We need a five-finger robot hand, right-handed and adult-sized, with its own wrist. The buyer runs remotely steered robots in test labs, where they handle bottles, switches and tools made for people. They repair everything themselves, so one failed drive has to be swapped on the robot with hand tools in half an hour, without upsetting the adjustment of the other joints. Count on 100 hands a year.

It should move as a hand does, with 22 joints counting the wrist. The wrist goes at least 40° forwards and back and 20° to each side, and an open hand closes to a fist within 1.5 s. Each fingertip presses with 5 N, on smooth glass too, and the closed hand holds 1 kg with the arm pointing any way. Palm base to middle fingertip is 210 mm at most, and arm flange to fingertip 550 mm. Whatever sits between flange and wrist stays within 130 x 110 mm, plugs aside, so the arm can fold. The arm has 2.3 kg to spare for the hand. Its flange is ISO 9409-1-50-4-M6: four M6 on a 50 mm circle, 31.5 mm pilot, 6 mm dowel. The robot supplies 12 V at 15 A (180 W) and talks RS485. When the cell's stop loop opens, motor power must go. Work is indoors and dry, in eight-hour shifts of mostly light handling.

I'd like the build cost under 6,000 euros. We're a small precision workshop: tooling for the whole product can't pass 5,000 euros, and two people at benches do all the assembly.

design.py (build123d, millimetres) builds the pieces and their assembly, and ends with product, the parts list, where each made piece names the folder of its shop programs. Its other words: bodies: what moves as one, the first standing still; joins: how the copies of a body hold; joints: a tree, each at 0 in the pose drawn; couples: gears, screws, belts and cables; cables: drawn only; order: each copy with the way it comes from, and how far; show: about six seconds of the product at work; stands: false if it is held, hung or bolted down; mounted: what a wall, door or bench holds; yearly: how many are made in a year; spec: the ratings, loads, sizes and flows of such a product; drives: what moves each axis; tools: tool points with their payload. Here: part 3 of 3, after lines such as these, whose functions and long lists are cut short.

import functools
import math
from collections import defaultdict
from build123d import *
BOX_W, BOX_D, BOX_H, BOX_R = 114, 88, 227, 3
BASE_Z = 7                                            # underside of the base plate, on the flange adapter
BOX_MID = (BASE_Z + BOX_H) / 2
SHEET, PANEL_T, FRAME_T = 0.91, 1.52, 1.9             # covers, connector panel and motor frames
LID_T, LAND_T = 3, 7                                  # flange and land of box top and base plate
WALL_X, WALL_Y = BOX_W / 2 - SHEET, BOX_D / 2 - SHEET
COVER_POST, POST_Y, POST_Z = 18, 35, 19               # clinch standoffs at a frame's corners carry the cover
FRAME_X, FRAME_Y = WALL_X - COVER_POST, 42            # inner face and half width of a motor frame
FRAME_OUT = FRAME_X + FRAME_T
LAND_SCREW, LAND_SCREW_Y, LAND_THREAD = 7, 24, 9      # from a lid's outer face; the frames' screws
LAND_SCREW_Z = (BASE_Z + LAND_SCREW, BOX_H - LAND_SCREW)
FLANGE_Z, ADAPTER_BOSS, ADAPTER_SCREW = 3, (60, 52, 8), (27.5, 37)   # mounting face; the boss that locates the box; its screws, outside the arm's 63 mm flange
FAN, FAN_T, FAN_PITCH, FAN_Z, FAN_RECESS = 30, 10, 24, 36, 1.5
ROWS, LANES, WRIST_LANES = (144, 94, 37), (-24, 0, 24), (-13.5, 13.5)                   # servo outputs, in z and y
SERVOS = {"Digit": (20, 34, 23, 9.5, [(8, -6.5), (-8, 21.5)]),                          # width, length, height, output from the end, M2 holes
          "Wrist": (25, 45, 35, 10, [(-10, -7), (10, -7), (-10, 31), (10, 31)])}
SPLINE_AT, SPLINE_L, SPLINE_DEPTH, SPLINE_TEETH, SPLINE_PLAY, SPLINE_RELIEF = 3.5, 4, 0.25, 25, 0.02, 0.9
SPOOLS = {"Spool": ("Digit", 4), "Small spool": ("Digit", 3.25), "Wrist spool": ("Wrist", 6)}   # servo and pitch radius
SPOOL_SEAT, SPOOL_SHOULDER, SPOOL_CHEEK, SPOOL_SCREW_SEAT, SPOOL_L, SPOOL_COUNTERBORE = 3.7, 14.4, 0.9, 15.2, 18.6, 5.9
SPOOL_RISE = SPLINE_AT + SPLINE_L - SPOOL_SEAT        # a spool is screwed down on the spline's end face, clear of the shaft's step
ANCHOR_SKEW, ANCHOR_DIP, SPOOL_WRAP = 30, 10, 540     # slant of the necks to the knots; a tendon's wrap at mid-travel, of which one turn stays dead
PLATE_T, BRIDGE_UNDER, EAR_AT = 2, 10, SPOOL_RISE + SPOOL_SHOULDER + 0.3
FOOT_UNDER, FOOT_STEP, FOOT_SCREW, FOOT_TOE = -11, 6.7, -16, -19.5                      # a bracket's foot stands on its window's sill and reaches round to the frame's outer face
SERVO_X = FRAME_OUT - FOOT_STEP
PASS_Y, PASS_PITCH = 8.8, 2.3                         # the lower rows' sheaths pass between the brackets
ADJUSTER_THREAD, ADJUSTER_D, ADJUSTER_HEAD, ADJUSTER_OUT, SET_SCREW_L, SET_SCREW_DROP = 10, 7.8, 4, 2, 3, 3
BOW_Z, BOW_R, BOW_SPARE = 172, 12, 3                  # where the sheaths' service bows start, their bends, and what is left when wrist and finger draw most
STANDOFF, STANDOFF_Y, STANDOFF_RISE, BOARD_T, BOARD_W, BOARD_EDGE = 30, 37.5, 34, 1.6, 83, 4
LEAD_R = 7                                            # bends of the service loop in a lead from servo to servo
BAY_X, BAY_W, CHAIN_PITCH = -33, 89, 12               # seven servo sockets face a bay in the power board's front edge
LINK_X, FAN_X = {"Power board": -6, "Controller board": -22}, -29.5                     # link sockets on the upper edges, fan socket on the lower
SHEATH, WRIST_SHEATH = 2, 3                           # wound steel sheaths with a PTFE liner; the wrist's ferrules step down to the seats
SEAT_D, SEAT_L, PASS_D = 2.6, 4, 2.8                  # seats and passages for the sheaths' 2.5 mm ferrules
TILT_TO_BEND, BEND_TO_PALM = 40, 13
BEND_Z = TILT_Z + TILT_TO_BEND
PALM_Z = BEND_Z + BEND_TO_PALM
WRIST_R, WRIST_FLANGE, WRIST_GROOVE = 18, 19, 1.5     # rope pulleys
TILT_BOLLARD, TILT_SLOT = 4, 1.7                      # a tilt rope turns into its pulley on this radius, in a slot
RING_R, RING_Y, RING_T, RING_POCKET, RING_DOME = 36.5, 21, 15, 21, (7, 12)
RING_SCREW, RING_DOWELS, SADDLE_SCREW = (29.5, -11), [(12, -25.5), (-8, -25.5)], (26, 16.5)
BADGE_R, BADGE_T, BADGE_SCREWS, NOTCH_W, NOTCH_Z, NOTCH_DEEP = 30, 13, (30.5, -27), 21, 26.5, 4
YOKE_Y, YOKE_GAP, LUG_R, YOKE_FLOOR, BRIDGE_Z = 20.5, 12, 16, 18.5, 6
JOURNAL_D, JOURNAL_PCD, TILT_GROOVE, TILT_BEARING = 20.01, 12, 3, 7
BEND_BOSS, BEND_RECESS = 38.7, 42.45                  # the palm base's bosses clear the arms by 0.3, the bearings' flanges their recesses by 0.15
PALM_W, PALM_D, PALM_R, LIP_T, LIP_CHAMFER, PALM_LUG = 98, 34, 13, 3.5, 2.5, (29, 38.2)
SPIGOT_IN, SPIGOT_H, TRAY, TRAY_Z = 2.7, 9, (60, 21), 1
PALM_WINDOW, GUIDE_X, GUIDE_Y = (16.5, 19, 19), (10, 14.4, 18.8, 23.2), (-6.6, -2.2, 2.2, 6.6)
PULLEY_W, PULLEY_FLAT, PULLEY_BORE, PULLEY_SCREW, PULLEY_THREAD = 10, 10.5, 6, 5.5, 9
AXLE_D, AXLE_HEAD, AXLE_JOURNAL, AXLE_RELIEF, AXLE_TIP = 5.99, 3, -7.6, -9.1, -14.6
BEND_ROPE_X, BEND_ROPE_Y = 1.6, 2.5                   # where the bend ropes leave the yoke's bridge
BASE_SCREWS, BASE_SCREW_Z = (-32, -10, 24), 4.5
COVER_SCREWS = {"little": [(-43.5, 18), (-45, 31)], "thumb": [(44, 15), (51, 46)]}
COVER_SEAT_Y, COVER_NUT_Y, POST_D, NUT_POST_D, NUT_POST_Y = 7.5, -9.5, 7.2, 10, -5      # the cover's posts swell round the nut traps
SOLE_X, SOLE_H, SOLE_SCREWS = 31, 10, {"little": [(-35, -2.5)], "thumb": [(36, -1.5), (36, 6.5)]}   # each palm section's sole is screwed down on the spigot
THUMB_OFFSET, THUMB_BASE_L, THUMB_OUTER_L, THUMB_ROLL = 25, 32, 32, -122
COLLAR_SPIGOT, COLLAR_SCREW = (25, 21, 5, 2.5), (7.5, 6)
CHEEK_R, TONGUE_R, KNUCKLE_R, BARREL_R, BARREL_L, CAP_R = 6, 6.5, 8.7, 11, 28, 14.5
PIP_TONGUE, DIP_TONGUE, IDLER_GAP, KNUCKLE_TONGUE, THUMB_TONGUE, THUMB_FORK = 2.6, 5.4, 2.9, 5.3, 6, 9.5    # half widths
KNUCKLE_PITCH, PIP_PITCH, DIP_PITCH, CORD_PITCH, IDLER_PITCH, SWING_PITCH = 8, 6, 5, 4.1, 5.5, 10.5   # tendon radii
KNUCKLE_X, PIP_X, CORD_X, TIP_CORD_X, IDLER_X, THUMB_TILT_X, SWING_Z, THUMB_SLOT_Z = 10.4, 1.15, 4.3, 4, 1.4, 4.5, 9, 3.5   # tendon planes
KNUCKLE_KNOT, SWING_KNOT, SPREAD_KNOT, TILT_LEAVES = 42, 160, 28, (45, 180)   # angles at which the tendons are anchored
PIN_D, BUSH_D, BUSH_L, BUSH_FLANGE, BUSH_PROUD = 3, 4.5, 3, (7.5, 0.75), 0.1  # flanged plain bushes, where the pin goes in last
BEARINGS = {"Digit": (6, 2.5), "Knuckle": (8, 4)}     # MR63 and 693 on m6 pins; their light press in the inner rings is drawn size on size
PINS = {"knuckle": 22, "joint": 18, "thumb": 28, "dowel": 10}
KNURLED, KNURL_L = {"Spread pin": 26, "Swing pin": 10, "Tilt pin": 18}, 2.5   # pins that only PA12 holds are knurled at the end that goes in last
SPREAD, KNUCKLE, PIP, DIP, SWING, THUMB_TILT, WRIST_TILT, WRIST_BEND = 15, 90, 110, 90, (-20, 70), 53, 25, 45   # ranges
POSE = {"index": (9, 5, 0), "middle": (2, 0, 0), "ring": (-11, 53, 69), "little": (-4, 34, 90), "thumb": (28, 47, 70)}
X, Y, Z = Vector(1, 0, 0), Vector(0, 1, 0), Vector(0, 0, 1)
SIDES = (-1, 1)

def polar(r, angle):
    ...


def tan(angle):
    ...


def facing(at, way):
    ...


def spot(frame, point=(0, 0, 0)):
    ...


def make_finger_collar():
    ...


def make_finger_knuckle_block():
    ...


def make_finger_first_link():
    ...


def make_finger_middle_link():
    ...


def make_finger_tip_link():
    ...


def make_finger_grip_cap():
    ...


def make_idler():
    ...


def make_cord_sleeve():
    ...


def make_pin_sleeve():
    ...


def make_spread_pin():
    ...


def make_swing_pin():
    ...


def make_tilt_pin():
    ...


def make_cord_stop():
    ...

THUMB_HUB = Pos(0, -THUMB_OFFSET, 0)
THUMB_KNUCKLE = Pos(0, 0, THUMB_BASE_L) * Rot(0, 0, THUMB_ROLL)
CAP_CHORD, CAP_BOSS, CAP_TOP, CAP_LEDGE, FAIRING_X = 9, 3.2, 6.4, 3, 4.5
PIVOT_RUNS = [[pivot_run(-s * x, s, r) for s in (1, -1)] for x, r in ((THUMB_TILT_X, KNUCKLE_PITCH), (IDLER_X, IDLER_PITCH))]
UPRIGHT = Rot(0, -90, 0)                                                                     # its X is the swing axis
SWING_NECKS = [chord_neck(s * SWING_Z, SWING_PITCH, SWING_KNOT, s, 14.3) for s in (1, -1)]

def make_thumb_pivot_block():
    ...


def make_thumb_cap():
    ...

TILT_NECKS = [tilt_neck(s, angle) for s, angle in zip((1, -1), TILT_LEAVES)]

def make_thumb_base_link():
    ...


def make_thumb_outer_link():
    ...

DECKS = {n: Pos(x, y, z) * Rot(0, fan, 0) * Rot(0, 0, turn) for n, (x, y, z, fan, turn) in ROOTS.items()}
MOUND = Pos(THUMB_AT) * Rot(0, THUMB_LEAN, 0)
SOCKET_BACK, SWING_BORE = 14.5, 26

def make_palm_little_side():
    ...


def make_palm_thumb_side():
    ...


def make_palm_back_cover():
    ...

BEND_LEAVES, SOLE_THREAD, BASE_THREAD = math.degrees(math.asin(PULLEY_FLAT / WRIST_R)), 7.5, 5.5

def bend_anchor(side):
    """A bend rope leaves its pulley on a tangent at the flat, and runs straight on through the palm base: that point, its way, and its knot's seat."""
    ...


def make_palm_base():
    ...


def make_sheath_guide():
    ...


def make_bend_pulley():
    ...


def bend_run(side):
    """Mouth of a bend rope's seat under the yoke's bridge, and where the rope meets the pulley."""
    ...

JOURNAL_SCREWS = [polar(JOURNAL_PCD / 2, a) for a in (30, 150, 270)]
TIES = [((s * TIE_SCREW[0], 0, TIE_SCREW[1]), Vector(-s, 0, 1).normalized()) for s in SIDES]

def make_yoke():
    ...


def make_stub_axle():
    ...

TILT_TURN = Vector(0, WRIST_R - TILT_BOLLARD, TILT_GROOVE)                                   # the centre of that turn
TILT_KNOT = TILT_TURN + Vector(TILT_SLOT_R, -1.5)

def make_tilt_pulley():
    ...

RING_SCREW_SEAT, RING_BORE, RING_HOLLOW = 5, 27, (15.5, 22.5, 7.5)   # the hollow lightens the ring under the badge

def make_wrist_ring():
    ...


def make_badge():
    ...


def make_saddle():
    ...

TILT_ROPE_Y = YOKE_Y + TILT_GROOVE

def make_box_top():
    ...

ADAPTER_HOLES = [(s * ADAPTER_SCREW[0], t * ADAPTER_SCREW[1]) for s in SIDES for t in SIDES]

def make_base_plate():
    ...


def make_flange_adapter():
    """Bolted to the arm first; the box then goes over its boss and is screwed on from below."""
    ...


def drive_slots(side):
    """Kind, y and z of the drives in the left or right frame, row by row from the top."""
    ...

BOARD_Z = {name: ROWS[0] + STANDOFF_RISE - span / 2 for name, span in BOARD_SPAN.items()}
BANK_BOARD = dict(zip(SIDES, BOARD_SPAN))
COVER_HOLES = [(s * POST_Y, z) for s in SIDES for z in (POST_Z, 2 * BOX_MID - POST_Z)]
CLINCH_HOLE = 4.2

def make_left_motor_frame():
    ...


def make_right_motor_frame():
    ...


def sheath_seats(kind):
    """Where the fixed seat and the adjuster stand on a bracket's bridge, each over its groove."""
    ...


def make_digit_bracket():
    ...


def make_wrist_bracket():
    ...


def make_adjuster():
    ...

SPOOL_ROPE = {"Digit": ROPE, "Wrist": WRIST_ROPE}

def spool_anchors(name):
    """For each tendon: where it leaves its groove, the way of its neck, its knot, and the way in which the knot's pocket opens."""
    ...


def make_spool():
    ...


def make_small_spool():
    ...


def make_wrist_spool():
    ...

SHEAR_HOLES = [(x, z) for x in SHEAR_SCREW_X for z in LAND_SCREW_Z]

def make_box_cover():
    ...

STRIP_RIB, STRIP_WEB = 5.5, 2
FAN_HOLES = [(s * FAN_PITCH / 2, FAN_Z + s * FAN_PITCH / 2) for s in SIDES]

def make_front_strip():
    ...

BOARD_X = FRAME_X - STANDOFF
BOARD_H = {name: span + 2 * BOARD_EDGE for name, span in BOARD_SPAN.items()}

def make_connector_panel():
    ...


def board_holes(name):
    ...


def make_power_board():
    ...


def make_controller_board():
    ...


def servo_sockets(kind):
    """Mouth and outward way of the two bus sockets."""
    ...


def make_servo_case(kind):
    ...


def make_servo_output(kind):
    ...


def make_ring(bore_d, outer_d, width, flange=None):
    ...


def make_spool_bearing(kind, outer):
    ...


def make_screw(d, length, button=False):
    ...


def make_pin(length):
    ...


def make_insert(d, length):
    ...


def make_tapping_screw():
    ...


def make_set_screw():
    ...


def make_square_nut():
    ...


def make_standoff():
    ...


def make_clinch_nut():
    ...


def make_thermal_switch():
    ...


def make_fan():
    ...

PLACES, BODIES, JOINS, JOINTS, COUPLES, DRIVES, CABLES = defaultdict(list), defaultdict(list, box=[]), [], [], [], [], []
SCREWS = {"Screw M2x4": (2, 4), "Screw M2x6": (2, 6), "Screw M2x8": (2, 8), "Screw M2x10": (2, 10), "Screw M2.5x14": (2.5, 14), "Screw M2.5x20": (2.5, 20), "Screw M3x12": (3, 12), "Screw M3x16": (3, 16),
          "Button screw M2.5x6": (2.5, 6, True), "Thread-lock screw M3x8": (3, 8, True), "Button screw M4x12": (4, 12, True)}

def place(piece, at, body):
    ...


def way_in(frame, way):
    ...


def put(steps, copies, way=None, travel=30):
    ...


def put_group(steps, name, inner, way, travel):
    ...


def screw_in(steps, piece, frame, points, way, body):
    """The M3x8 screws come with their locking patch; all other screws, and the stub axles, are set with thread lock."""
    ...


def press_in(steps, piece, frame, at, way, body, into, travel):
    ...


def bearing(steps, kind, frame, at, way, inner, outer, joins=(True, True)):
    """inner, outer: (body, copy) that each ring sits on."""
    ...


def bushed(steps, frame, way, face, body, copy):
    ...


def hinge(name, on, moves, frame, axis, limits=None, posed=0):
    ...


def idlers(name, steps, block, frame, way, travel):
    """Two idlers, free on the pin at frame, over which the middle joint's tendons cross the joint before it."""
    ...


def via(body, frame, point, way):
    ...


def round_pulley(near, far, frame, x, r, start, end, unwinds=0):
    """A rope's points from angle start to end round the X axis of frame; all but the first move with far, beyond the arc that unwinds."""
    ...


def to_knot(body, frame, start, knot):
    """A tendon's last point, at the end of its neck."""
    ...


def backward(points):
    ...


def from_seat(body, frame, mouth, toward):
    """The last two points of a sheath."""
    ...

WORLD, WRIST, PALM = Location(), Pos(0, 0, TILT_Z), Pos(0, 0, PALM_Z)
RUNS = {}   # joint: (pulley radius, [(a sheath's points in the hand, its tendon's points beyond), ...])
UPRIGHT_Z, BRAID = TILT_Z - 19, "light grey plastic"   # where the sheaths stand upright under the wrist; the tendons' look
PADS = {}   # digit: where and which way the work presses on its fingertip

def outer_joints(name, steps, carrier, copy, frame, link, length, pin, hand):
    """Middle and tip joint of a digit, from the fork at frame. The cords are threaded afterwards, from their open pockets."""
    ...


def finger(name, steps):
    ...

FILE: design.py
def thumb(steps, section):
    swing, tilt, _ = POSE["thumb"]
    mound, block, base = PALM * MOUND, "thumb pivot block", "thumb base link"
    at_block = mound * Rot(0, 0, swing)
    hub = at_block * THUMB_HUB
    at_base = hub * Rot(90 - tilt, 0, 0)
    inner, block_copy = [], place("Thumb pivot block", at_block, block)
    put(inner, block_copy)
    pins = [place("Swing pin", mound * facing(Z * s * (BARREL_L / 2 - BUSH_L), Z * s), "palm") for s in SIDES]
    JOINS.extend([pin, section, "press"] for pin in pins)
    bushed(inner, mound, Z, BARREL_L / 2, block, block_copy)
    link, base_copy = [], place("Thumb base link", at_base, base)
    put(link, base_copy)
    pin = place("Tilt pin", hub * facing(X * (THUMB_FORK - KNURLED["Tilt pin"]), X), block)
    JOINS.append([pin, block_copy, "press"])
    bushed(link, hub, X, THUMB_TONGUE, base, base_copy)
    idlers("thumb", link, block, at_base, -Z, 20)
    put_group(inner, "thumb base", link, way_in(at_base, Z), 30)
    put(inner, pin, way_in(hub, X), 24)
    seat = -THUMB_FORK - CAP_BOSS
    press_in(inner, "Insert M2x4", hub, X * seat, -X, block, [block_copy], 8)
    put(inner, place("Thumb cap", hub * Pos(-THUMB_FORK, 0, 0) * Rot(0, -90, 0), block), way_in(hub, -X), 10)
    screw_in(inner, "Screw M2x4", hub, [X * (seat - 1.1)], -X, block)
    hinge("thumb swing", "palm", block, mound, Z, SWING, swing)
    hinge("thumb tilt", block, base, hub, -X, (0, THUMB_TILT), tilt)
    ends = outer_joints("thumb", inner, base, base_copy, at_base * THUMB_KNUCKLE, "Thumb outer link", THUMB_OUTER_L, "thumb", -1)
    put_group(steps, "thumb", inner, way_in(at_block, -Y), 40)
    for s, pin in zip(SIDES, pins):
        put(steps, pin, way_in(mound, Z * s), 18)

    def sheath(mouth, toward, _):
        return [via("palm", mound, (mouth[0] - 3, SOCKET_BACK, mouth[2] * 0.9), (0.15, -1, 0.25)), *from_seat(block, at_block, mouth, toward)]

    RUNS["thumb swing"] = (SWING_PITCH, [
        (from_seat("palm", mound, (s * SWING_PITCH, SOCKET_BACK, s * SWING_Z), (s * SWING_PITCH, 0, s * SWING_Z)),
         round_pulley("palm", block, mound * UPRIGHT, s * SWING_Z, SWING_PITCH, 180 + s * 90, SWING_KNOT + s * 32 + swing, s * (SWING[s > 0] - swing)) + to_knot(block, at_block * UPRIGHT, *neck[:2]))
        for s, neck in zip((1, -1), SWING_NECKS)])
    RUNS["thumb tilt"] = (KNUCKLE_PITCH, [
        (sheath(*run), round_pulley(block, base, hub, run[0][0], KNUCKLE_PITCH, run[2] % 360, leaves + 90 - tilt, unwinds) + to_knot(base, at_base, *neck[:2]))
        for run, leaves, unwinds, neck in zip(PIVOT_RUNS[0], TILT_LEAVES, (THUMB_TILT - tilt, tilt), TILT_NECKS)])
    RUNS["thumb middle"] = (PIP_PITCH, [
        (sheath(*run), round_pulley(block, block, hub, run[0][0], IDLER_PITCH, run[2], stop - tilt)[:-1]
         + [via(base, at_base, (run[0][0], s * IDLER_PITCH, 0.3), Z)] + end) for run, stop, s, end in zip(PIVOT_RUNS[1], (450, -90), (1, -1), ends)])


def palm_section_group(steps, part, fingers):
    copy = place(f"Palm {part} side", PALM, "palm")
    put(steps, copy)
    for x, z in COVER_SCREWS[part]:
        put(steps, place("Square nut", PALM * Pos(x, COVER_NUT_Y, z) * Rot(90, 0, 0), "palm"), -Y, 14)
    for name in fingers:
        for s in SIDES:
            press_in(steps, "Insert M2x4", PALM * DECKS[name], (s * COLLAR_SCREW[0], s * COLLAR_SCREW[1], -COLLAR_SPIGOT[3]), Z, "palm", [copy], 10)
    return copy


def wrist(steps):
    top = place("Box top", Pos(0, 0, BOX_H) * Rot(180, 0, 0), "box")
    saddle = place("Saddle", WRIST, "box")
    put(steps, saddle)
    for s in SIDES:
        for x, z in RING_DOWELS:
            press_in(steps, "Joint pin 3x10", WRIST, (-s * x, s * (RING_Y - 5.5), z), Y * s, "box", [saddle], 10)   # as the rings' dowels
    inner, yoke = [], place("Yoke", WRIST, "yoke")
    put(inner, yoke)
    for at, out in TIES:
        screw_in(inner, "Button screw M2.5x6", WRIST, [at], out, "yoke")
    rings, pulleys, anchors = [], [], {}
    for s in SIDES:
        outward = WRIST * Rot(0, 0, 90 + 90 * s) * Rot(90, 0, 0)                             # z along the tilt axis, y up
        pulleys.append(place("Tilt pulley", outward * Pos(0, 0, YOKE_Y), "yoke"))
        put(inner, pulleys[-1], Y * s, 15)
        anchors[s] = [via("yoke", outward * Pos(0, 0, YOKE_Y), point, -Y) for point in (TILT_TURN + X * TILT_BOLLARD, TILT_KNOT)]
        screw_in(inner, "Screw M3x12", outward, [(x, y, YOKE_Y + 3.5) for x, y in JOURNAL_SCREWS], Z, "yoke")
        rings.append((s, outward * Pos(0, 0, RING_Y), place("Wrist ring", outward * Pos(0, 0, RING_Y), "box")))
        bearing(inner, "Tilt bearing", outward, (0, 0, YOKE_Y + TILT_BEARING), Z, ("yoke", pulleys[-1]), ("box", rings[-1][2]), (True, False))
    put_group(steps, "yoke", inner, Z, 50)
    for s, frame, ring in rings:
        put(steps, ring, Y * s, 25)
        screw_in(steps, "Screw M3x12", frame, [(t * RING_SCREW[0], RING_SCREW[1], RING_SCREW_SEAT) for t in SIDES], Z, "box")
    put(steps, top, -Z, 20)
    screw_in(steps, "Screw M3x12", WORLD, [(s * SADDLE_SCREW[0], t * SADDLE_SCREW[1], BOX_H - LID_T) for s in SIDES for t in SIDES], -Z, "box")
    inner, base, pulley = [], place("Palm base", PALM, "palm"), place("Bend pulley", Pos(0, 0, BEND_Z), "palm")
    put(inner, base)
    put(inner, pulley, -Z, 25)
    put(inner, place("Sheath guide", PALM * Pos(0, 0, TRAY_Z), "palm"), Z, 12)
    screw_in(inner, "Screw M3x12", PALM, [(0, s * PULLEY_SCREW, TRAY_Z + SHEET) for s in SIDES], Z, "palm")
    put_group(steps, "palm base", inner, Z, 40)
    for s in SIDES:
        frame = facing((s * BEND_BOSS, 0, BEND_Z), X * s)
        axle = place("Stub axle", frame * Pos(0, 0, 5), "palm")
        _, outer = bearing(steps, "Bend bearing", frame, (0, 0, 0), Z, ("palm", axle), ("yoke", yoke), (False, False))
        JOINS.append([outer, yoke, "glue"])                                                  # retaining compound, which cures with both axles tight: no load is locked in
        put(steps, axle, X * s, 22)
    hinge("wrist tilt", "box", "yoke", WRIST, Y, (-WRIST_TILT, WRIST_TILT))
    hinge("wrist bend", "yoke", "palm", Pos(0, 0, BEND_Z), X, (-WRIST_BEND, WRIST_BEND))
    under = BOX_H - LID_T - LAND_T
    RUNS["wrist tilt"] = (WRIST_R, [
        (from_seat("box", WORLD, (s * WRIST_R, s * TILT_ROPE_Y, under), (s * WRIST_R, s * TILT_ROPE_Y, BOX_H)),
         round_pulley("box", "yoke", WRIST * Rot(0, 0, -90 * s), -TILT_ROPE_Y, WRIST_R, 0, 90) + anchors[s]) for s in (1, -1)])
    RUNS["wrist bend"] = (WRIST_R, [
        ([via("box", WORLD, (s * BEND_ROPE_X, -s * 4, UPRIGHT_Z), Z), *from_seat("yoke", WRIST, *bend_run(s)[:2])],
         round_pulley("yoke", "palm", Pos(0, 0, BEND_Z), 0, WRIST_R, bend_run(s)[2], s * (BEND_LEAVES + 90) - 90, WRIST_BEND) + to_knot("palm", PALM, *bend_anchor(s)[::2])) for s in SIDES])
    return rings


# Which servo works which joint: left and right frame, row by row from the top, each from front to rear
BANKS = {-1: [["little knuckle", "middle knuckle", "ring knuckle"], ["little middle", "middle middle", "ring middle"], ["little spread", "middle spread", "ring spread"]],
         1: [["index knuckle", "thumb middle", "index middle"], ["index spread", "thumb tilt", "thumb swing"], ["wrist bend", "wrist tilt"]]}
# The sheaths' columns in each bundle, from the middle outward, each with a front and a rear drive; flexors take the two seats next to the bend axis
COLUMNS = {-1: [("ring knuckle", "ring middle"), ("ring spread", "middle spread"), ("little knuckle", "little spread"), ("little middle", None)],
           1: [("middle knuckle", "middle middle"), ("index spread", "thumb middle"), ("index middle", "thumb tilt"), ("index knuckle", "thumb swing")]}
#   Braid in PTFE has a friction of 0.09. A digit servo pulls 125 N, which gives a knuckle its rating through 441 degrees of sheath; on the small spool it pulls
#   154 N, which gives a middle joint its rating through 480 degrees and an idler that takes 8%. A wrist servo's 167 N do so through 259 degrees.
#   At peak a digit's tendon carries 190 N and a wrist's 370 N at the spool, under a quarter of their breaking loads, and 0.57 of that at its knot.
RATINGS = {"spread": (0.3, 0.6, 120), "knuckle": (0.5, 0.7, 180), "middle": (0.4, 0.5, 180), "swing": (0.5, 0.9, 120), "tilt": (0.5, 0.7, 120), "wrist": (2, 4.5, 90)}
SERVO_AT = {}
BOARDS = {name: Plane((s * BOARD_X, 0, BOARD_Z[name]), x_dir=Y, z_dir=X * -s).location for s, name in BANK_BOARD.items()}


def board(side, piece, steps):
    """A board goes onto its frame on the bench."""
    frame, inner, holes = BOARDS[piece], [], board_holes(piece)
    put(inner, place(piece, frame, "box"))
    put(inner, [place("Standoff", frame * Pos(u, v, -STANDOFF), "box") for u, v in holes], X * side, 10)
    screw_in(inner, "Thread-lock screw M3x8", frame, [(u, v, BOARD_T) for u, v in holes], Z, "box")
    put_group(steps, piece.lower(), inner, X * -side, 40)
    screw_in(steps, "Thread-lock screw M3x8", frame, [(u, v, -STANDOFF - FRAME_T) for u, v in holes], -Z, "box")


def on_frame(side, x, y=0, z=0):
    """A place on the left or right frame: its x lies across, its y up, and its z points out of the box."""
    return Plane((side * x, y, z), x_dir=Y * side, z_dir=X * side).location


def bank(side, steps):
    at = on_frame(side, FRAME_X)
    frame = place(f"{'Left' if side < 0 else 'Right'} motor frame", at, "box")
    put(steps, frame)
    for _, y, z in drive_slots(side):
        press_in(steps, "Clinch nut", at, (y, z + FOOT_SCREW, 0), -Z, "box", [frame], 6)
    switch = place("Thermal switch", at * Pos(LANES[-1] / 2, ROWS[0] + FOOT_SCREW, 0), "box")   # between two clinch nuts, on the frame's inner face
    JOINS.append([switch, frame, "glue"])
    put(steps, switch, X * -side, 10)
    for y, z in COVER_HOLES:
        JOINS.append([post := place("Cover post", at * Pos(y, z, 0), "box"), frame, "press"])
        put(steps, post, X * -side, COVER_POST + 4)
    board(side, BANK_BOARD[side], steps)


def spool_of(joint):
    return "Wrist spool" if "wrist" in joint else "Small spool" if joint.endswith(" middle") or joint == "thumb tilt" else "Spool"


def cartridge(steps, side, joint, kind, y, z):
    """A drive is built on the bench, and goes into the standing box from outside; its lead is plugged in as the sockets pass the window."""
    at, body, inner = on_frame(side, SERVO_X, y, z), f"{joint} spool", []
    limits, ratio = next(j["range"] for j in JOINTS if j["name"] == joint), RUNS[joint][0] / SPOOLS[spool_of(joint)][1]
    wound = -sum(limits) / 2 * ratio                                                         # from mid-travel
    bracket = place(f"{kind} bracket", at, "box")
    put(inner, bracket)
    case, output = place(f"{kind} servo", at, "box"), place(f"{kind} servo output", at * Rot(0, 0, wound), body)
    put(inner, [case, output], X * -side, 15)
    screw_in(inner, "Screw M2x6", at, [(u, v, PLATE_T) for u, v in SERVOS[kind][4]], Z, "box")
    on_spline = at * Pos(0, 0, SPOOL_RISE) * Rot(0, 0, wound)
    put(inner, drum := place(spool_of(joint), on_spline, body), X * side, 24)
    screw_in(inner, "Screw M3x16", on_spline, [(0, 0, SPOOL_SCREW_SEAT)], Z, body)
    bearing(inner, f"{kind} spool bearing", at, (0, 0, EAR_AT), Z, (body, drum), ("box", bracket), (False, True))
    adjuster = sheath_seats(kind)[1]
    put(inner, place("Adjuster", at * facing(adjuster + Y * ADJUSTER_OUT, Y), "box"), Z, 12)
    put(inner, place("Set screw", at * Pos(adjuster - Y * SET_SCREW_DROP + Z * (2 + SET_SCREW_L)), "box"), X * side, 8)
    put_group(steps, f"{joint} drive", inner, X * side, 60)
    screw_in(steps, "Thread-lock screw M3x8", at, [(0, FOOT_SCREW, FOOT_STEP + PLATE_T)], Z, "box")
    hinge(body, "box", body, at, Z)
    COUPLES.append({"follows": body, "drive": joint, "ratio": ratio, "cable": True})
    rated, peak, speed = RATINGS["wrist" if "wrist" in joint else joint.split()[1]]
    DRIVES.append({"joint": joint, "by": [case, output], "rated": rated, "peak": peak, "speed": speed})
    if joint.endswith(" middle"):                                                            # the controller turns this spool on by what the idlers wind on; its couple leaves that out
        DRIVES[-1]["with"] = "thumb tilt" if "thumb" in joint else joint.split()[0] + " knuckle"
    SERVO_AT[joint] = (kind, at, on_spline, wound, [abs(limit) * ratio for limit in limits])


def service_bow(start, end, slack):
    """Two bends and a straight between two upright points of a sheath, longer by slack than the line between them."""
    a, b = Vector(start[1]), Vector(end[1])
    across = Vector(b.X - a.X, b.Y - a.Y)
    upright = lambda lean: b.Z - a.Z - across.length / tan(lean) - 2 * BOW_R * tan(lean / 2)
    length = lambda lean: b.Z - a.Z + (across.length - 4 * BOW_R) * tan(lean / 2) + 2 * BOW_R * math.radians(lean)
    lean = next(angle for angle in range(20, 120) if upright(angle) > 2 and length(angle) > (b - a).length + slack)
    rise, run = polar(1, lean)
    way, half, leg = across.normalized() * run + Z * rise, across.length / 2 / run, BOW_R * tan(lean / 2)
    points = [(-half, -leg, Z), (leg - half, 0, way), (half - leg, 0, way), (half, leg, Z)]
    return [via("box", WORLD, (a + b) / 2 + way * along + Z * up, heading) for along, up, heading in points]


def bundle(side, column, y):
    """A sheath's way from the saddle through the yoke to the guide in the palm base, and the slack that the wrist's range asks of it."""
    x = side * (5.2 + 2.2 * column)
    return [via("box", WORLD, (x, y * 0.55, UPRIGHT_Z), Z), via("yoke", WRIST, (x + side * 1.4, y * 0.55, 11), (side * 0.1, 0, 1)),
            via("palm", PALM, (side * GUIDE_X[column], y, TRAY_Z + SHEET / 2), (side * 0.2, 0, 1))], abs(x) * math.radians(WRIST_TILT) + abs(y) * math.radians(WRIST_BEND)


def past_rows(kind, at, seat):
    """A sheath's way up between the brackets of the rows above its own, to the start of its bow."""
    x, y, z = spot(at, seat)
    if kind == "Wrist":
        x, y = max(x, FRAME_OUT + WRIST_SHEATH), math.copysign(LANES[-1] / 2, y)
        return [via("box", WORLD, (x, y, level), Z) for level in (ROWS[1] - 8, BOW_Z)]
    above = [row + BRIDGE_UNDER for row in ROWS[::-1] if row > z]
    ys = [at.position.Y + math.copysign(PASS_Y + k * PASS_PITCH, y - at.position.Y) for k in range(len(above))]
    return [via("box", WORLD, (x, y, level), Z) for y, level in zip([*ys, (ys or [y])[-1]], [*above, BOW_Z])]


def tendons(joint):
    """Both runs of a drive: spool, bridge, the service bow in the top of the box, the wrist, the seat in the hand, the joint's pulley."""
    kind, at, on_spline, wound, unwinds = SERVO_AT[joint]
    body, name = f"{joint} spool", spool_of(joint)
    for k, (s, seat, lift, anchor, (sheath, beyond)) in enumerate(zip(SIDES, sheath_seats(kind), (-SEAT_L, ADJUSTER_OUT + 1), spool_anchors(name), RUNS[joint][1])):
        points = [via("box", at, seat + Y * (lift + rise), Y) for rise in (0.1, SEAT_L + 0.5)] + past_rows(kind, at, seat)
        slack = BOW_SPARE
        if kind == "Digit":
            hand, column, pair = next((h, c, pair) for h in SIDES for c, pair in enumerate(COLUMNS[h]) if joint in pair)
            through, drawn = bundle(hand, column, GUIDE_Y[((1, 0), (2, 3))[pair.index(joint)][k]])
            start, end = Vector(through[-1][1]), Vector(sheath[0][1])
            if joint.startswith("thumb"):
                through.append(via("palm", WORLD, (end.X - 2, end.Y + 13, (start.Z + end.Z * 3) / 4 - 2), (end.X - start.X, 0, 25)))
            elif abs(end.X) > 42:                                                            # inside the cover's posts, behind the thumb's bed
                reach = end - start
                through.append(via("palm", WORLD, (start.X + reach.X * 0.48, (start.Y + end.Y) / 2 + 1.5, start.Z + reach.Z * 0.72), reach + X * reach.X * 0.45))
            sheath, slack = through + sheath, slack + drawn + KNUCKLE_X * math.radians(SPREAD)
        points += [*service_bow(points[-1], sheath[0], slack), *sheath]
        start = 90 - s * 90
        rope = round_pulley("box", body, at * Rot(0, -90, 0) * Rot(-90, 0, 0), seat.Z, SPOOLS[name][1], start, start - s * (SPOOL_WRAP - 45) + wound, min(unwinds[k], 90))
        rope += [via(body, on_spline, point, anchor[1]) for point in anchor[:3:2]]
        CABLES.append({"d": SHEATH if kind == "Digit" else WRIST_SHEATH, "finish": "blackened steel", "through": points if kind == "Digit" else points[1:-1]})
        CABLES.append({"d": SPOOL_ROPE[kind], "finish": BRAID, "through": backward(rope) + points + beyond})


ORDER = []   # the pieces alone; sheaths, tendons and leads are laid as each group goes in, and tensioned before the covers
put(ORDER, place("Flange adapter", WORLD, "box"))
put(ORDER, place("Base plate", Pos(0, 0, BASE_Z), "box"), Z, 10)
screw_in(ORDER, "Button screw M4x12", WORLD, [(x, y, FLANGE_Z) for x, y in ADAPTER_HOLES], -Z, "box")
for side, name in ((-1, "left bank"), (1, "right bank")):
    bank(side, group := [])
    put_group(ORDER, name, group, X * side, 70)
    screw_in(ORDER, "Thread-lock screw M3x8", WORLD, [(side * FRAME_OUT, s * LAND_SCREW_Y, LAND_SCREW_Z[0]) for s in SIDES], X * side, "box")
RINGS = wrist(group := [])
put_group(ORDER, "wrist", group, Z, 30)
for side in SIDES:
    screw_in(ORDER, "Thread-lock screw M3x8", WORLD, [(side * FRAME_OUT, s * LAND_SCREW_Y, LAND_SCREW_Z[1]) for s in SIDES], X * side, "box")
palm_section_group(group := [], "little", ("ring", "little"))
put_group(ORDER, "little side", group, Z, 30)
THUMB_SIDE = palm_section_group(group := [], "thumb", ("index", "middle"))
thumb(group, THUMB_SIDE)
put_group(ORDER, "thumb side", group, -Y, 50)
for x, y in sum(SOLE_SCREWS.values(), []):
    put(ORDER, place("Washer", PALM * Pos(x, y, SPIGOT_H + SOLE_H), "palm"), Z, 4)
    screw_in(ORDER, "Screw M3x16", PALM, [(x, y, SPIGOT_H + SOLE_H + 0.5)], Z, "palm")
screw_in(ORDER, "Button screw M2.5x6", PALM, [(x, 1.2 - PALM_D / 2, BASE_SCREW_Z) for x in BASE_SCREWS], -Y, "palm")
for name in ("index", "middle", "little", "ring"):
    finger(name, ORDER)
put(ORDER, place("Palm back cover", PALM, "palm"), Y)
screw_in(ORDER, "Button screw M2.5x6", PALM, [(x, PALM_D / 2 - 1.2, BASE_SCREW_Z) for x in BASE_SCREWS], Y, "palm")
screw_in(ORDER, "Screw M2.5x20", PALM, [(x, COVER_SEAT_Y, z) for x, z in sum(COVER_SCREWS.values(), [])], Y, "palm")
for side in SIDES:
    for joint, slot in zip(sum(BANKS[side], []), drive_slots(side)):
        cartridge(ORDER, side, joint, *slot)
put(group := [], STRIP := place("Front strip", Pos(0, -WALL_Y, 0), "box"))
for x, z in FAN_HOLES:
    press_in(group, "Insert M2.5x4", WORLD, (x, -WALL_Y - FAN_RECESS, z), Y, "box", [STRIP], 8)
put(group, place("Fan", Pos(0, -WALL_Y - FAN_RECESS, FAN_Z) * Rot(-90, 0, 0), "box"), Y, 15)
screw_in(group, "Screw M2.5x14", WORLD, [(x, FAN_T - WALL_Y - FAN_RECESS, z) for x, z in FAN_HOLES], Y, "box")
put_group(ORDER, "front strip", group, -Y, 25)
put(ORDER, place("Connector panel", Pos(0, WALL_Y + PANEL_T, 0) * Rot(90, 0, 0), "box"), Y, 15)
for side in SIDES:
    screw_in(ORDER, "Thread-lock screw M3x8", WORLD, [(0, side * (WALL_Y + (PANEL_T if side > 0 else STRIP_WEB)), z) for z in LAND_SCREW_Z], Y * side, "box")
for side, turn in ((-1, Pos(0, 0, 2 * BOX_MID) * Rot(0, 180, 0)), (1, WORLD)):
    put(ORDER, place("Box cover", turn, "box"), X * side, 50)
    screw_in(ORDER, "Thread-lock screw M3x8", turn, [(BOX_W / 2, y, z) for y, z in COVER_HOLES], X, "box")
    screw_in(ORDER, "Thread-lock screw M3x8", turn, [(x, BOX_D / 2, z) for x, z in SHEAR_HOLES], Y, "box")
for (side, frame, _), piece in zip(RINGS, ("Badge", "Rear ring cap")):
    put(ORDER, place(piece, frame * Pos(0, 0, RING_T), "box"), Y * side, 15)
    screw_in(ORDER, "Screw M3x12", frame, [(0, y, RING_T + seat) for y, seat in zip(BADGE_SCREWS, (0, NOTCH_DEEP))], Z, "box")
for joint in SERVO_AT:
    tendons(joint)


def lead(start, places, end):
    """Flat leads of two to six cores, drawn by their thickness and without plugs"""
    spots = [Vector(p) for p in (start[-1][1], *places, end[0][1])]
    between = [via("box", WORLD, b, (b - a).normalized() + (c - b).normalized()) for a, b, c in zip(spots, spots[1:], spots[2:])]
    CABLES.append({"d": 1.4, "finish": "black rubber", "through": start + between + end})


def on_board(name, mouth, way):
    """Out of a side-entry socket at a board's edge."""
    return [via("box", BOARDS[name], Vector(*mouth, BOARD_T + 3) + way * out, way) for out in (-7, 2)]


def at_servo(joint, rear):
    """Out of a servo's front or rear socket."""
    kind, at, *_ = SERVO_AT[joint]
    mouth, way = sorted(servo_sockets(kind), key=lambda socket: spot(at, socket[0]).Y)[rear]
    return [via("box", at, mouth + way * out, way) for out in (-2.9, 4)]


# The power board's sockets from the lowest up: each lead's servos, and its way from the bay behind the front strip, with slack to draw the first of them out
CHAINS = [(BANKS[-1][2], [(-1.5, -40, 90), (7.5, -41, 79.5), (3, -40, 71.5), (-12.5, -31, 71.5)]),
          (["wrist bend"], [(-3.5, -41, 100), (-3, -35, 77.5), (2.5, -36.5, 63)]),
          (["wrist tilt"], [(-1.5, -41, 112), (5.5, -35.5, 96), (8, -11, 80), (8, 34, 78), (5, 38.5, 65.5)]),
          (BANKS[1][1], [(-1, -40.5, 126), (7.5, -41, 120), (25, -38, 117), (31, -31, 128), (22, -27.5, 132)]),
          (BANKS[-1][1], [(-7, -41.5, 142.5), (-19.5, -40, 146), (-27, -37, 137.5), (-16.5, -29.5, 126.5)]),
          (BANKS[-1][0], [(-7, -41, 153), (-18, -40.5, 158), (-31, -34, 175.5), (-22.5, -29.5, 181)]),
          (BANKS[1][0], [(-3.5, -40.5, 167.5), (-2.5, -39.5, 182), (4, -35, 188.5), (11, -31, 186)])]
CHAIN_Y = [(k - (len(CHAINS) - 1) / 2) * CHAIN_PITCH for k in range(len(CHAINS))]
for (joints, places), y in zip(CHAINS, CHAIN_Y):
    lead(on_board("Power board", (BAY_X, y), -X), places, backward(at_servo(joints[0], SERVO_AT[joints[0]][1].position.Y > 0)))
    for a, b in zip(joints, joints[1:]):                                                     # a loop over the servos lets either come out to be unplugged
        out = X * math.copysign(1, SERVO_AT[a][1].position.X)
        start, end = (ends + [via("box", WORLD, Vector(ends[1][1]) + (out + Z) * LEAD_R, out)] for ends in (at_servo(a, 1), at_servo(b, 0)))
        lead(start, [(Vector(start[2][1]) + Vector(end[2][1])) / 2 + out * LEAD_R], backward(end))
start, end = (on_board(name, (LINK_X[name], s * BOARD_H[name] / 2), Y * s) for s, name in zip((1, -1), BOARDS))
lead(start, [(Vector(start[1][1]) + Vector(end[1][1])) / 2 + Z * 8], backward(end))
lead(on_board("Power board", (FAN_X, -BOARD_H["Power board"] / 2), -Y), [(-4.5, -33.5, 61)], [via("box", WORLD, (-5, FAN_T / 2 - WALL_Y - FAN_RECESS, FAN_Z + FAN / 2), -Z)])

if __name__ == "__main__":
    def copies(piece, shape):
        return [shape.moved(at) for at in PLACES[piece]]

    badge = make_badge()
    assembly = Compound(children=[
        *copies("Flange adapter", make_flange_adapter()),  # Flange adapter
        *copies("Base plate", make_base_plate()),  # Base plate
        *copies("Box top", make_box_top()),  # Box top
        *copies("Box cover", make_box_cover()),  # Box cover
        *copies("Front strip", make_front_strip()),  # Front strip
        *copies("Connector panel", make_connector_panel()),  # Connector panel
        *copies("Left motor frame", make_left_motor_frame()),  # Left motor frame
        *copies("Right motor frame", make_right_motor_frame()),  # Right motor frame
        *copies("Digit bracket", make_digit_bracket()),  # Digit bracket
        *copies("Wrist bracket", make_wrist_bracket()),  # Wrist bracket
        *copies("Adjuster", make_adjuster()),  # Adjuster
        *copies("Spool", make_spool()),  # Spool
        *copies("Small spool", make_small_spool()),  # Small spool
        *copies("Wrist spool", make_wrist_spool()),  # Wrist spool
        *copies("Power board", make_power_board()),  # Power board
        *copies("Controller board", make_controller_board()),  # Controller board
        *copies("Saddle", make_saddle()),  # Saddle
        *copies("Wrist ring", make_wrist_ring()),  # Wrist ring
        *copies("Badge", badge),  # Badge
        *copies("Rear ring cap", badge),  # Rear ring cap
        *copies("Yoke", make_yoke()),  # Yoke
        *copies("Tilt pulley", make_tilt_pulley()),  # Tilt pulley
        *copies("Stub axle", make_stub_axle()),  # Stub axle
        *copies("Bend pulley", make_bend_pulley()),  # Bend pulley
        *copies("Palm base", make_palm_base()),  # Palm base
        *copies("Sheath guide", make_sheath_guide()),  # Sheath guide
        *copies("Palm little side", make_palm_little_side()),  # Palm little side
        *copies("Palm thumb side", make_palm_thumb_side()),  # Palm thumb side
        *copies("Palm back cover", make_palm_back_cover()),  # Palm back cover
        *copies("Finger collar", make_finger_collar()),  # Finger collar
        *copies("Finger knuckle block", make_finger_knuckle_block()),  # Finger knuckle block
        *copies("Finger first link", make_finger_first_link()),  # Finger first link
        *copies("Finger middle link", make_finger_middle_link()),  # Finger middle link
        *copies("Finger tip link", make_finger_tip_link()),  # Finger tip link
        *copies("Finger grip cap", make_finger_grip_cap()),  # Finger grip cap
        *copies("Thumb pivot block", make_thumb_pivot_block()),  # Thumb pivot block
        *copies("Thumb cap", make_thumb_cap()),  # Thumb cap
        *copies("Thumb base link", make_thumb_base_link()),  # Thumb base link
        *copies("Thumb outer link", make_thumb_outer_link()),  # Thumb outer link
        *copies("Idler", make_idler()),  # Idler
        *copies("Cord sleeve", make_cord_sleeve()),  # Cord sleeve
        *copies("Cord stop", make_cord_stop()),  # Cord stop
        *copies("Pin sleeve", make_pin_sleeve()),  # Pin sleeve
        *copies("Spread pin", make_spread_pin()),  # Spread pin
        *copies("Swing pin", make_swing_pin()),  # Swing pin
        *copies("Tilt pin", make_tilt_pin()),  # Tilt pin
        *copies("Digit servo", make_servo_case("Digit")),  # Digit servo
        *copies("Digit servo output", make_servo_output("Digit")),  # Digit servo output
        *copies("Wrist servo", make_servo_case("Wrist")),  # Wrist servo
        *copies("Wrist servo output", make_servo_output("Wrist")),  # Wrist servo output
        *copies("Fan", make_fan()),  # Fan
        *copies("Thermal switch", make_thermal_switch()),  # Thermal switch
        *copies("Digit bearing inner ring", make_ring(PIN_D, 4, BEARINGS["Digit"][1])),  # Digit bearing inner ring
        *copies("Digit bearing outer ring", make_ring(4.06, *BEARINGS["Digit"])),  # Digit bearing outer ring
        *copies("Knuckle bearing inner ring", make_ring(PIN_D, 5, BEARINGS["Knuckle"][1])),  # Knuckle bearing inner ring
        *copies("Knuckle bearing outer ring", make_ring(5.06, *BEARINGS["Knuckle"])),  # Knuckle bearing outer ring
        *copies("Digit spool bearing inner ring", make_spool_bearing("Digit", False)),  # Digit spool bearing inner ring
        *copies("Digit spool bearing outer ring", make_spool_bearing("Digit", True)),  # Digit spool bearing outer ring
        *copies("Wrist spool bearing inner ring", make_spool_bearing("Wrist", False)),  # Wrist spool bearing inner ring
        *copies("Wrist spool bearing outer ring", make_spool_bearing("Wrist", True)),  # Wrist spool bearing outer ring
        *copies("Joint bush", make_ring(PIN_D + 0.04, BUSH_D, BUSH_L, BUSH_FLANGE)),  # Joint bush
        *copies("Bend bearing inner ring", make_ring(6, 8.2, 5)),  # Bend bearing inner ring
        *copies("Bend bearing outer ring", make_ring(8.26, 13, 5, (15, 1.1))),  # Bend bearing outer ring
        *copies("Tilt bearing inner ring", make_ring(20, 22.4, 4)),  # Tilt bearing inner ring
        *copies("Tilt bearing outer ring", make_ring(22.46, 27, 4)),  # Tilt bearing outer ring

        *copies("Joint pin 3x10", make_pin(10)),  # Joint pin 3x10
        *copies("Joint pin 3x18", make_pin(18)),  # Joint pin 3x18
        *copies("Joint pin 3x22", make_pin(22)),  # Joint pin 3x22
        *copies("Joint pin 3x28", make_pin(28)),  # Joint pin 3x28
        *copies("Insert M2x4", make_insert(2, 4)),  # Insert M2x4
        *copies("Insert M2.5x4", make_insert(2.5, 4)),  # Insert M2.5x4
        *copies("Set screw", make_set_screw()),  # Set screw
        *copies("Cross screw", make_tapping_screw()),  # Cross screw
        *copies("Washer", make_ring(3.2, 7, 0.5)),  # Washer
        *copies("Square nut", make_square_nut()),  # Square nut
        *copies("Standoff", make_standoff()),  # Standoff
        *copies("Clinch nut", make_clinch_nut()),  # Clinch nut
        *copies("Cover post", make_ring(3, CLINCH_HOLE, COVER_POST)),  # Cover post
        *copies("Screw M2x4", make_screw(2, 4)),  # Screw M2x4
        *copies("Screw M2x6", make_screw(2, 6)),  # Screw M2x6
        *copies("Screw M2x8", make_screw(2, 8)),  # Screw M2x8
        *copies("Screw M2x10", make_screw(2, 10)),  # Screw M2x10
        *copies("Screw M2.5x14", make_screw(2.5, 14)),  # Screw M2.5x14
        *copies("Screw M2.5x20", make_screw(2.5, 20)),  # Screw M2.5x20
        *copies("Screw M3x12", make_screw(3, 12)),  # Screw M3x12
        *copies("Screw M3x16", make_screw(3, 16)),  # Screw M3x16
        *copies("Button screw M2.5x6", make_screw(2.5, 6, True)),  # Button screw M2.5x6
        *copies("Thread-lock screw M3x8", make_screw(3, 8, True)),  # Thread-lock screw M3x8
        *copies("Button screw M4x12", make_screw(4, 12, True)),  # Button screw M4x12
    ])


def made(material, finish, *names, **more):
    return {name: {"folder": name.lower().replace(" ", "_"), "material": material, "finish": finish, **more} for name in names}


def thread(male, d, pitch, a, b):
    return {"male": male, "d": d, "pitch": pitch, "from": list(a), "to": list(b)}


def adjuster_thread(kind):
    at = sheath_seats(kind)[1]
    return [thread(False, 4, 0.7, at, (at.X, BRIDGE_UNDER, at.Z))]


def servo(kind, name, grams):
    unit = {"bought": name, "material": "aluminium"}
    return {f"{kind} servo": {**unit, "finish": "#26282c paint", "grams": grams - 3, "threads": [thread(False, 2, 0.4, (u, v, 0), (u, v, -6.5)) for u, v in SERVOS[kind][4]]},
            f"{kind} servo output": {**unit, "material": "steel", "finish": "steel", "grams": 3, "threads": [thread(False, 3, 0.5, (0, 0, SPLINE_AT + SPLINE_L), (0, 0, SPLINE_AT + SPLINE_L - 7))]}}


def ball_bearing(kind, name, grams):
    return {f"{kind} bearing {ring} ring": {"bought": name, "material": "bearing steel 100Cr6", "finish": "blackened steel" if kind in BEARINGS else "steel", "grams": grams * share}   # the black is that of the seals
            for ring, share in (("inner", 0.3), ("outer", 0.7))}


def posed(**digits):
    parts = lambda name: ("swing", "tilt", "middle") if name == "thumb" else ("spread", "knuckle", "middle")
    return {f"{name} {part}": angle - drawn for name, angles in digits.items() for part, angle, drawn in zip(parts(name), angles, POSE[name])}


BLACK, SILVER = "#1d1e22 plastic", "#d4d5d8 paint"
OPEN_HAND = posed(index=(8, 0, 0), middle=(-2, 0, 0), ring=(-5, 0, 0), little=(-12, 0, 0), thumb=(68, 12, 0))
product = {
    "name": "Tendon-driven five-finger robot hand with wrist and drive box",
    "yearly": 100,
    "pieces": {
        **made("PA12", BLACK, "Finger collar", "Finger knuckle block", "Finger first link", "Finger middle link", "Finger tip link",
               "Thumb pivot block", "Thumb cap", "Thumb base link", "Thumb outer link", "Front strip"),
        **made("PA12", SILVER, "Palm little side", "Palm thumb side", "Palm back cover"),
        **made("PA12", "#dc2f3e plastic", "Badge"),
        "Rear ring cap": {"folder": "badge", "material": "PA12", "finish": BLACK},
        **made("rubber NBR", "black rubber", "Finger grip cap"),
        **made("aluminium 6061-T6", "anodised aluminium", "Flange adapter", "Base plate", "Box top", "Saddle", "Wrist ring", "Yoke", "Tilt pulley", "Bend pulley", *SPOOLS),
        **made("aluminium 6061-T6", "anodised aluminium", "Palm base", threads=[thread(False, 5, 0.8, (s * (BEND_BOSS - 3), 0, -BEND_TO_PALM), (s * PALM_LUG[0], 0, -BEND_TO_PALM)) for s in SIDES]),
        **made("aluminium 6061-T6", "aluminium", "Digit bracket", threads=adjuster_thread("Digit")),
        **made("aluminium 6061-T6", "aluminium", "Wrist bracket", threads=adjuster_thread("Wrist")),
        **made("aluminium 5052-H32", "anodised aluminium", "Box cover", "Connector panel"),
        **made("aluminium 5052-H32", "aluminium", "Left motor frame", "Right motor frame", "Sheath guide"),
        **made("acetal (POM)", BLACK, "Idler"),
        **made("brass C360", "blackened brass", "Cord stop", "Cord sleeve"),
        **made("brass C360", "brass", "Pin sleeve"),
        **made("stainless steel 303", "blackened steel", *KNURLED),
        **made("brass C360", "brass", "Adjuster", threads=[thread(True, 4, 0.7, (0, 0, -1.3), (0, 0, -ADJUSTER_THREAD))]),
        **made("stainless steel 303", "stainless steel", "Stub axle", threads=[thread(True, 5, 0.8, (0, 0, AXLE_RELIEF), (0, 0, AXLE_TIP))]),
        **made("FR4", "green", "Power board", "Controller board"),
        **servo("Digit", "bus servo 12 V, 0.5 N m rated, 60 rpm, metal gearbox 320:1, 12-bit magnetic encoder", 36),
        **servo("Wrist", "bus servo 12 V, 1 N m rated, 45 rpm, metal gearbox 345:1, 12-bit magnetic encoder", 58),
        "Fan": {"bought": "fan 12 V 1.2 W, 30 x 30 x 10", "material": "PBT", "finish": "black plastic", "grams": 9},
        "Thermal switch": {"bought": "bimetal thermal switch, normally closed, opens at 50 C, 15 x 7 x 3.5", "material": "PBT", "finish": "black plastic", "grams": 1},
        **ball_bearing("Digit", "sealed ball bearing MR63-2RS 3 x 6 x 2.5", 0.3),
        **ball_bearing("Knuckle", "sealed ball bearing 693-2RS 3 x 8 x 4", 0.8),
        **ball_bearing("Digit spool", "flanged ball bearing MF128ZZ 8 x 12 x 3.5", 1.15),
        **ball_bearing("Wrist spool", "flanged ball bearing F6701ZZ 12 x 18 x 4", 3.4),
        "Joint bush": {"bought": "flanged polymer plain bearing 3 x 4.5 x 3", "material": "PA6-GF30", "finish": "#3a3b3e plastic", "grams": 0.06},
        **ball_bearing("Bend", "flanged ball bearing F686ZZ 6 x 13 x 5", 3),
        **ball_bearing("Tilt", "thin-section ball bearing 6704ZZ 20 x 27 x 4", 5.7),
        **{f"Joint pin 3x{n}": {"bought": f"ISO2338 3x{n}", "finish": "blackened steel"} if use == "dowel" else
           {"bought": f"hardened dowel pin ISO 8734 3 m6 x {n}, 550 to 650 HV", "material": "bearing steel 100Cr6", "finish": "blackened steel", "grams": round(0.055 * n, 1)} for use, n in PINS.items()},
        **{f"Insert M{d}x4": {"bought": f"INSERT M{d}x4"} for d in (2, 2.5)},
        "Set screw": {"bought": f"ISO4026 M3x{SET_SCREW_L}", "finish": "brass"},           # brass, which spares the adjuster's thread
        "Washer": {"bought": "ISO7089 M3"},
        "Clinch nut": {"bought": "CLINCH M3"},
        "Cover post": {"bought": f"STANDOFF M3x{COVER_POST}"},
        "Cross screw": {"bought": "TAPPING 2.2x9.5", "finish": "blackened steel"},
        "Square nut": {"bought": "square nut DIN 562 M2.5", "material": "stainless steel 304", "finish": "stainless steel", "grams": 0.25, "threads": [thread(False, 2.5, 0.45, (0, 0, 0), (0, 0, 1.6))]},
        "Standoff": {"bought": "hexagon standoff M3 x 30, female-female", "material": "aluminium", "finish": "aluminium", "grams": 2,
                     "threads": [thread(False, 3, 0.5, (0, 0, 0), (0, 0, 8)), thread(False, 3, 0.5, (0, 0, STANDOFF), (0, 0, STANDOFF - 8))]},
        **{name: {"bought": f"{'ISO7380' if button else 'ISO4762'} M{d}x{length}", "finish": "stainless steel" if length == 20 else "blackened steel"} for name, (d, length, *button) in SCREWS.items()},
    },
    "bodies": BODIES,
    "joins": JOINS,
    "joints": JOINTS,
    "couples": COUPLES,
    "drives": DRIVES,
    "tools": [{"on": "Palm little side-1", "at": [-15, -14, PALM_Z + 52], "payload_kg": 1}],
    # Rails: 12 V, 15 A from an outside supply at the power board's XT60 inlet, behind a 15 A fuse, surge diode and reverse-polarity MOSFET.
    #   Motor rail, 12 V, 15 A: behind two MOSFETs in series, each on only while its own channel of the outside stop button's loop is high. The first
    #   also needs the controller's enable, the second both thermal switches closed. An open or grounded channel turns its MOSFET off. The controller
    #   reads back both channels and the rail behind each MOSFET, and after any cut keeps its enable off until it is told to restart.
    #   Logic rail, 12 V, 0.3 A, stays on: it feeds the fan, and through the link lead the controller's 3.3 V regulator, each behind a PTC.
    # Each servo holds its own driver and encoder. Seven three-core leads of AWG 22 (ground, motor rail, bus) leave the power board, each behind a 3 A
    #   PTC, which resets itself: five for three digit servos (limited to 0.75 A each), chained from socket to socket, and one for each wrist servo (1.8 A). The controller holds the motors' sum to 14.5 A. No brakes.
    # The RS485 bus and the stop button plug into the boards, and the 15 A blade fuse is pulled, through the connector panel.
    # Each drive has two braided tendons in wound sheaths; each tip joint has two crossed coupling cords.
    #   The sheaths' ferrules and ties, the tendons' knots and eyes, and the thermal switches' leads to the power board are not drawn
    "cables": CABLES,
    "order": ORDER,
    "show": [
        {"move": OPEN_HAND, "seconds": 1},
        {"move": posed(index=(0, 60, 20), thumb=(20, 50, 15)), "seconds": 0.8},
        {"move": OPEN_HAND, "seconds": 0.6},
        {"move": {**posed(index=(0, 60, 70), middle=(0, 60, 70), ring=(-3, 60, 70), little=(-5, 60, 70), thumb=(45, 10, 30)), "wrist bend": 30}, "seconds": 1},
        {"move": {"wrist bend": -30, "wrist tilt": 20}, "seconds": 1},
        {"move": {**OPEN_HAND, "wrist bend": 0, "wrist tilt": -20}, "seconds": 1},
        {"move": {**posed(**POSE), "wrist tilt": 0}, "seconds": 1},
    ],
    "stands": False,
    "mounted": ["Flange adapter-1"],
    "spec": {"grams": 2300, "volts": 12, "watts": 180, "mates": [["Flange adapter-1", "PCD 50"]],
             "loads": [{**fingertip, "newtons": 5} for fingertip in PADS.values()]},
}
